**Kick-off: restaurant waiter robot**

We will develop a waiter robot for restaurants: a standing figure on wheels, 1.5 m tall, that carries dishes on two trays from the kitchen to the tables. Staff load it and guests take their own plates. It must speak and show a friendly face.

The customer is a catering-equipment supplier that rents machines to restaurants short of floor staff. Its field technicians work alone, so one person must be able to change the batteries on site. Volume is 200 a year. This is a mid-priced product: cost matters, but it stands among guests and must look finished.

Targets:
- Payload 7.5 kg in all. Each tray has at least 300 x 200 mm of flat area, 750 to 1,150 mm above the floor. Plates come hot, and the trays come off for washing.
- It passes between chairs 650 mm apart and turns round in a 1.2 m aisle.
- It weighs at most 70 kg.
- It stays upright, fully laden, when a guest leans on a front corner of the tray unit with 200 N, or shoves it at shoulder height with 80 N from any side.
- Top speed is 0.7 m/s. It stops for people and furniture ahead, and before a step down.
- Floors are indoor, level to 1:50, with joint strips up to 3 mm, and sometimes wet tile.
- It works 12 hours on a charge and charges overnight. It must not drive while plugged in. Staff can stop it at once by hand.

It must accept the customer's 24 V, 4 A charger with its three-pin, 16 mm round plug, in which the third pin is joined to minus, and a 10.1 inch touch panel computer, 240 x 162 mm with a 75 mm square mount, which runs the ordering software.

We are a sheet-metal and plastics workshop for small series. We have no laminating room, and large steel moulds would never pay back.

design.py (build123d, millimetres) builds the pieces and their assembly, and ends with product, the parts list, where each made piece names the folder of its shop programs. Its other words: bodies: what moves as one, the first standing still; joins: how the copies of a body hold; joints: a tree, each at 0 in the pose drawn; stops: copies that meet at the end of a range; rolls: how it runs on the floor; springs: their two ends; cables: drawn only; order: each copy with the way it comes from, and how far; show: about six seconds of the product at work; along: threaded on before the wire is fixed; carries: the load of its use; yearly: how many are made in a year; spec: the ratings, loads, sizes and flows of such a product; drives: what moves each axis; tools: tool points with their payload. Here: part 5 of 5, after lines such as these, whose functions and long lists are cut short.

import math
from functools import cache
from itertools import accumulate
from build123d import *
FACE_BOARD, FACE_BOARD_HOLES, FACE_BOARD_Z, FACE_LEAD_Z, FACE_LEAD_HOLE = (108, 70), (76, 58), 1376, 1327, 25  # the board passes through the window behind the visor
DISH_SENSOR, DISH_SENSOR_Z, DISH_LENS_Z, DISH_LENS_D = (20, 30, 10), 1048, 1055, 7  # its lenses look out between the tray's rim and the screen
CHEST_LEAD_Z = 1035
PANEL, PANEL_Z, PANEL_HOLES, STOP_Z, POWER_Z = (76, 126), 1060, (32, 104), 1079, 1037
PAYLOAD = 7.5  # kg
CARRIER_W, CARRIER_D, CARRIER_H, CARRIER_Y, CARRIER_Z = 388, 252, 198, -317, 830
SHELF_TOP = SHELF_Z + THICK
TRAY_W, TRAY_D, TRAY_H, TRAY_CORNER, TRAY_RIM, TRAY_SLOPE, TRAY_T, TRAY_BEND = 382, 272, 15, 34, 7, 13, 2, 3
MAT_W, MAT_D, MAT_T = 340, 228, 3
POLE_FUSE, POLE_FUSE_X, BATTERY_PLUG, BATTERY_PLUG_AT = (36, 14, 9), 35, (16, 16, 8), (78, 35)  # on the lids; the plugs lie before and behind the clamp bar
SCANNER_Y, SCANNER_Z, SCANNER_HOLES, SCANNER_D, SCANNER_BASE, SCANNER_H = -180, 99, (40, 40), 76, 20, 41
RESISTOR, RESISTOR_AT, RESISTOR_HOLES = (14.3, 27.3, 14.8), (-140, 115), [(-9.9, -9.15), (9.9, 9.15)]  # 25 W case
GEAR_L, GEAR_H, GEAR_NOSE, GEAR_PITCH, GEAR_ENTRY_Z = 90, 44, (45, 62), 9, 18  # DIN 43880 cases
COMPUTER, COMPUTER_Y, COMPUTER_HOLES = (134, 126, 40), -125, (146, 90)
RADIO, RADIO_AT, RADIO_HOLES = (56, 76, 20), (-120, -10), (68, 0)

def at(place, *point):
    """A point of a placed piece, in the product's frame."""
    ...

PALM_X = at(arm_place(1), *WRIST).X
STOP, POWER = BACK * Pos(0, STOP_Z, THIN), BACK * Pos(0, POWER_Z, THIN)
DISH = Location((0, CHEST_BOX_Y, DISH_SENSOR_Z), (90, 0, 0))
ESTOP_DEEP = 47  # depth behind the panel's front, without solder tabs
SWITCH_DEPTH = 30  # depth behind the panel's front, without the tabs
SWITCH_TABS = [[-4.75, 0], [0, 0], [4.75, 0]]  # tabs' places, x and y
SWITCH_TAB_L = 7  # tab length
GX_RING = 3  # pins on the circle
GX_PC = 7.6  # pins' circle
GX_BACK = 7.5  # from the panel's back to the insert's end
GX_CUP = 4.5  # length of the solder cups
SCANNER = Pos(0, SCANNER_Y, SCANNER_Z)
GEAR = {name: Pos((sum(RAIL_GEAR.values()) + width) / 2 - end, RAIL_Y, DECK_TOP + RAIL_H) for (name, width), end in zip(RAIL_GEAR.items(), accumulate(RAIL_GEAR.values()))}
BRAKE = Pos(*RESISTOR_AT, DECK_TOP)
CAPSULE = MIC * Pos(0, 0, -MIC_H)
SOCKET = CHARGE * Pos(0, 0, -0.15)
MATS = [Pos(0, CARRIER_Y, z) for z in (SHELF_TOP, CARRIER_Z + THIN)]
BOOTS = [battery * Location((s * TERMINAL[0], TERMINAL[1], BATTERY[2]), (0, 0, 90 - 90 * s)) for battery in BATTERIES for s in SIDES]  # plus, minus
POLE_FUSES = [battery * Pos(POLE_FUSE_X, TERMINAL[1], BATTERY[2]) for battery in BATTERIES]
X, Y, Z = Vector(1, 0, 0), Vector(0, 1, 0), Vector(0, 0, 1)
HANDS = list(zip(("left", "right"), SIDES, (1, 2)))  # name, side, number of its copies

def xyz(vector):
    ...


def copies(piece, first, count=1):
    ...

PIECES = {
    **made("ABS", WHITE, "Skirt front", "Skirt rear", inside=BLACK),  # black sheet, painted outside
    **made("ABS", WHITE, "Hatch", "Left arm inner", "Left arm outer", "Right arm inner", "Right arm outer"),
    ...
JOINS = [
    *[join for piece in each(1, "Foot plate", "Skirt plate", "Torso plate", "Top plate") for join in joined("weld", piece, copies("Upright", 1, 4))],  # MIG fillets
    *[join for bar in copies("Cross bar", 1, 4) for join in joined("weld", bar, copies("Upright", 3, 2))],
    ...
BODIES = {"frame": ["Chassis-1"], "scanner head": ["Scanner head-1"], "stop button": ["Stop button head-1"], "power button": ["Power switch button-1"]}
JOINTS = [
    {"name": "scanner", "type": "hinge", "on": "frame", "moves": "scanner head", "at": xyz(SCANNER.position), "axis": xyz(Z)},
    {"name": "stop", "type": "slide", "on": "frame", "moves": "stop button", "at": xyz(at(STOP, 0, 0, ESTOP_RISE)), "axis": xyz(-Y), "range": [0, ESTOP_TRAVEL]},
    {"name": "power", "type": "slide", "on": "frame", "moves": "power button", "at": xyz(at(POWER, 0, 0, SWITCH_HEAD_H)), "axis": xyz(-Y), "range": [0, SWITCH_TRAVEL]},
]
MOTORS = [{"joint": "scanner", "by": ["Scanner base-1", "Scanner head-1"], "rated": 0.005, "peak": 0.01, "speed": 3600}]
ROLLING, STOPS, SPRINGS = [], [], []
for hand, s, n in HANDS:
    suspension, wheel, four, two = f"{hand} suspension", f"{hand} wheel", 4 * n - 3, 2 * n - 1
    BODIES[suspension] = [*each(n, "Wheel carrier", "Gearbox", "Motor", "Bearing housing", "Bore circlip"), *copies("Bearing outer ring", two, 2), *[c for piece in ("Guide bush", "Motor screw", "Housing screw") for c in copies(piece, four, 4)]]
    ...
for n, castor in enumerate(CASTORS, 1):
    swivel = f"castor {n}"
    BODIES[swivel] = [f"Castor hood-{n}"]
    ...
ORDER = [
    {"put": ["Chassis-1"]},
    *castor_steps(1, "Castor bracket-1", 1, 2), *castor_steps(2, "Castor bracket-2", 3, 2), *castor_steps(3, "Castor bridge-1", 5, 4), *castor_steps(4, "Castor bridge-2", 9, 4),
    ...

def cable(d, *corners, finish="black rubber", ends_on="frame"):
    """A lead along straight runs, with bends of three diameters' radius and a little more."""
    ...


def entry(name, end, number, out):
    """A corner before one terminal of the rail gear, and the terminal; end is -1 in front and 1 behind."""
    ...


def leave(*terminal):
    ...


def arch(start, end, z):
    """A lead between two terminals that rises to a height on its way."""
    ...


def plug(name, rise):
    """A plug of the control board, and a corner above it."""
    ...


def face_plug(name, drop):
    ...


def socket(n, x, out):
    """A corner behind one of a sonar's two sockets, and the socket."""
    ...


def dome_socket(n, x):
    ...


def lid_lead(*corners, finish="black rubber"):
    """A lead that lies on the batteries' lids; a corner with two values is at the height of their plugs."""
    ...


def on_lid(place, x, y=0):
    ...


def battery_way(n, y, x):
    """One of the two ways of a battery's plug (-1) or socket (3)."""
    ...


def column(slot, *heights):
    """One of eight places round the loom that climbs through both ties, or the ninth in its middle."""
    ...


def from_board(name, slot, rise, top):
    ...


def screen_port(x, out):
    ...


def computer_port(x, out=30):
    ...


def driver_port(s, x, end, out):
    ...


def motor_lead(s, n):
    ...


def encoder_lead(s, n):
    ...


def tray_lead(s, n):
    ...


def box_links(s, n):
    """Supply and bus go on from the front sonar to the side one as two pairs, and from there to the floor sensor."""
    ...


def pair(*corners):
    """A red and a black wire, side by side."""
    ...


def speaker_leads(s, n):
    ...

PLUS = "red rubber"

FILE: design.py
CABLES = [
    *[lid_lead(on_lid(boot, -4), on_lid(fuse, POLE_FUSE[0] / 2), finish=PLUS) for boot, fuse in zip(BOOTS[::2], POLE_FUSES)],
    lid_lead(*[on_lid(POLE_FUSES[0], x) for x in (-POLE_FUSE[0] / 2, -32)], (3, 70), battery_way(1, -1, -1), finish=PLUS),
    lid_lead(*[on_lid(POLE_FUSES[1], x) for x in (-POLE_FUSE[0] / 2, -32)], (25, 140), battery_way(2, -1, -1), finish=PLUS),
    lid_lead(*[on_lid(BOOTS[1], x) for x in (-4, -27)], (-20, 78), battery_way(1, 1, -1)),
    lid_lead(*[on_lid(BOOTS[3], x) for x in (-4, -32)], (45, 148), battery_way(2, 1, -1)),
    lid_lead(battery_way(1, 1, 3), (124, 78), (124, 140), battery_way(2, -1, 3), finish=PLUS),
    lid_lead(battery_way(1, -1, 3), (144, 70), (144, 111), (144, 111, 262), (126, 219, 262), *entry("Fuse holder", 1, 1, 30), finish=PLUS),
    lid_lead(battery_way(2, 1, 3), (136, 148), (136, 119), (136, 119, 290), (100, 205, 305), (40, 217, 290), *entry("Terminal block", 1, 0, 28)),
    cable(4, *leave("Fuse holder", -1, 1, 15), *entry("Breaker", -1, 0, 15), finish=PLUS),
    cable(4, *leave("Breaker", 1, 1, 16), *entry("Terminal block", 1, 1, 16), finish=PLUS),
    cable(5, *[at(SOCKET, 0, -GX_PC / 2, z) for z in (-GX_BACK - GX_CUP, -32)], *entry("Charge diode", 1, 0, 22)),
    cable(2.5, *[at(SOCKET * Rot(0, 0, -360 / GX_RING), 0, -GX_PC / 2, z) for z in (-GX_BACK - GX_CUP, -24)], (8, 222, 345), *plug("J16", 36)[::-1]),
    cable(2.5, *leave("Charge diode", -1, 0, 16), *entry("Charge fuse", -1, 0, 16), finish=PLUS),
    cable(2.5, *arch(("Charge fuse", 1, 0, 9), ("Terminal block", 1, 2, 9), 266), finish=PLUS),
    cable(6, *leave("Terminal block", -1, 2, 20), (58, 79, 302), (-5, 210, 302), *entry("Contactor", 1, 0, 22)),
    *[cable(6, *leave("Contactor", -1, 2 - n, 26), (s * 60, 74, 241), *driver_port(s, -20, 1, 32)) for _, s, n in HANDS],
    cable(4, *leave("Contactor", 1, 1, 28), (-100, 218, 246), *[at(BRAKE, 0, RESISTOR[1] / 2 + y, RESISTOR[2] / 2) for y in (45, 11)]),
    *[lead(s, n) for lead in (motor_lead, encoder_lead) for _, s, n in HANDS],
    cable(2.5, *arch(("Terminal block", -1, 1, 9), ("Control fuse", -1, 0, 9), 266), finish=PLUS),
    cable(2.5, *leave("Control fuse", 1, 0, 14), (22, 203, 312), *column(2, 312, POWER_Z), at(POWER, 0, 0, -SWITCH_DEPTH - SWITCH_TAB_L), finish=PLUS),
    cable(2.5, *leave("Battery guard", -1, 1, 19), (-85, 80, 288), (-14, 52, 288), *column(1, 288, POWER_Z), at(POWER, SWITCH_TABS[0][0], 0, -SWITCH_DEPTH - SWITCH_TAB_L), finish=PLUS),
    cable(2.5, *arch(("Terminal block", -1, 0, 20), ("Converter 12V", -1, 3, 20), 280)),
    cable(4, *leave("Battery guard", 1, 1, 15), *entry("Converter 12V", 1, 0, 15)),
    cable(2.5, *arch(("Battery guard", 1, 0, 9), ("Converter 5V", 1, 1, 9), 266)),
    cable(3, *leave("Battery guard", -1, 0, 11), (-95, 88, 390), (104, 88, 390), *plug("J14", 57)[::-1]),
    cable(4, *leave("Converter 12V", -1, 2, 14), (-22, 58, 262), (-22, -30, 262), *computer_port(-22, 32)),
    cable(4, *leave("Converter 5V", -1, 0, 13), (-76, 87, 380), (122, 80, 380), *plug("J1", 47)[::-1]),
    cable(3, *plug("J4", 24), (184, -6, 357), (184, -6, 285), (134, 86, 270), *driver_port(1, 20, 1, 44)),
    cable(3, *plug("J5", 24), (182, 4, 357), (182, 4, 300), (140, 92, 300), (-134, 92, 300), *driver_port(-1, 20, 1, 50)),
    cable(3, *plug("J11", 32), (190, 4, 365), (190, 4, 310), (150, 88, 310), (4, 109, 310), at(GEAR["Contactor"], GEAR_PITCH / 2, 10 - GEAR_L / 2, GEAR_H - 2)),
    cable(4, *from_board("J10", 3, 46, STOP_Z - 14), at(STOP, 5, -14, 1 - ESTOP_DEEP)),
    cable(4, *from_board("J15", 8, 58, STOP_Z + 14), at(STOP, -5, 14, 1 - ESTOP_DEEP)),
    cable(4, *plug("J12", 50), (62, -14, 383), (22.5, -14, 370), *computer_port(22.5, 40)),
    cable(4, (RADIO_AT[0], RADIO_AT[1] - RADIO[1] / 2, 340), (RADIO_AT[0], COMPUTER_Y, 340), (-COMPUTER[0] / 2, COMPUTER_Y, 340)),
    cable(4, at(SCANNER, 0, SCANNER_D / 2, 10), (0, -112, 109), (-24, -96, 160), (-24, -96, 275), (-8, -32, 300), *computer_port(-8)),
    cable(6, *computer_port(8, 46)[::-1], *column(6, 420, 1020), *screen_port(0, 110)),
    cable(4, *plug("J2", 28), (196, -112, 361), (196, -135, 260), *socket(3, 8, 30)),
    *[cable(4, *socket(n + 1, -8, 25)[::-1], *socket(n, 8, 25)) for n in (2, 1)],
    cable(3, *plug("J3", 70), (125, -70, 490), *dome_socket(4, 3)),
    *[cable(3, *dome_socket(n + 1, -3)[::-1], *dome_socket(n, 3)) for n in (3, 2, 1)],
    cable(4, *from_board("J6", 5, 14, CHEST_LEAD_Z + 2), (0, -70, CHEST_LEAD_Z + 2), at(DISH, 0, CHEST_LEAD_Z + 2 - DISH_SENSOR_Z, 1 - DISH_SENSOR[2])),
    *pair(at(CAPSULE, 0, 0, -0.2), (0, -116, CHEST_LEAD_Z - 3), (0, -84, CHEST_LEAD_Z - 3), *screen_port(-14, 38)),
    *[tray_lead(s, n) for _, s, n in HANDS],
    *[lead for _, s, n in HANDS for lead in box_links(s, n)],
    cable(3, *from_board("J9", 7, 38, 1060), (6, 0, 1100), (6, 0, FACE_LEAD_Z), (6, -60, FACE_LEAD_Z), *face_plug("J1", 23)),
    cable(3, *screen_port(-22, 60)[::-1], (-6, 0, 1096), (-6, 0, FACE_LEAD_Z), (-6, -60, FACE_LEAD_Z), *face_plug("J2", 23)),
    *[lead for _, s, n in HANDS for lead in speaker_leads(s, n)],
]

product = {
    "name": "Restaurant waiter robot",
    "yearly": 200,
    "pieces": PIECES,
    "bodies": BODIES,
    "joins": JOINS,
    "joints": JOINTS,
    "stops": STOPS,
    "springs": SPRINGS,
    "drives": MOTORS,
    "rolls": {"along": xyz(-Y), "wheels": ROLLING},
    "tools": [{"on": "Tray-1", "at": xyz(at(MATS[0], 0, 0, MAT_T + TRAY_T)), "payload_kg": PAYLOAD}],
    "carries": [{"on": copies("Tray", 1, 2), "newtons": round(9.81 * PAYLOAD)}],
    "cables": CABLES,
    "order": ORDER,
    "show": [
        {"move": {"roll": 900, "scanner": 1800}, "seconds": 2.5},
        {"light": True, "move": {"scanner": 2520}, "seconds": 1},
        {"move": {"roll": 1800, "scanner": 4320}, "seconds": 2.5},
    ],
    "spec": {
        "grams": 60000, "size": [None, None, 1500], "run_hours": 12,
        "volts": 24, "watts": 45,  # the mean of a working day: 35 W of electronics and 10 W of driving
        "loads": [{"on": "Tray shelf-1", "newtons": 200, "way": xyz(-Z), "at": [PALM_X, CARRIER_Y - CARRIER_D / 2, SHELF_TOP]}],  # a guest leans on a corner; laden, the rear castors stay down to 215 N, and on the skids it tips at 285
    },
}
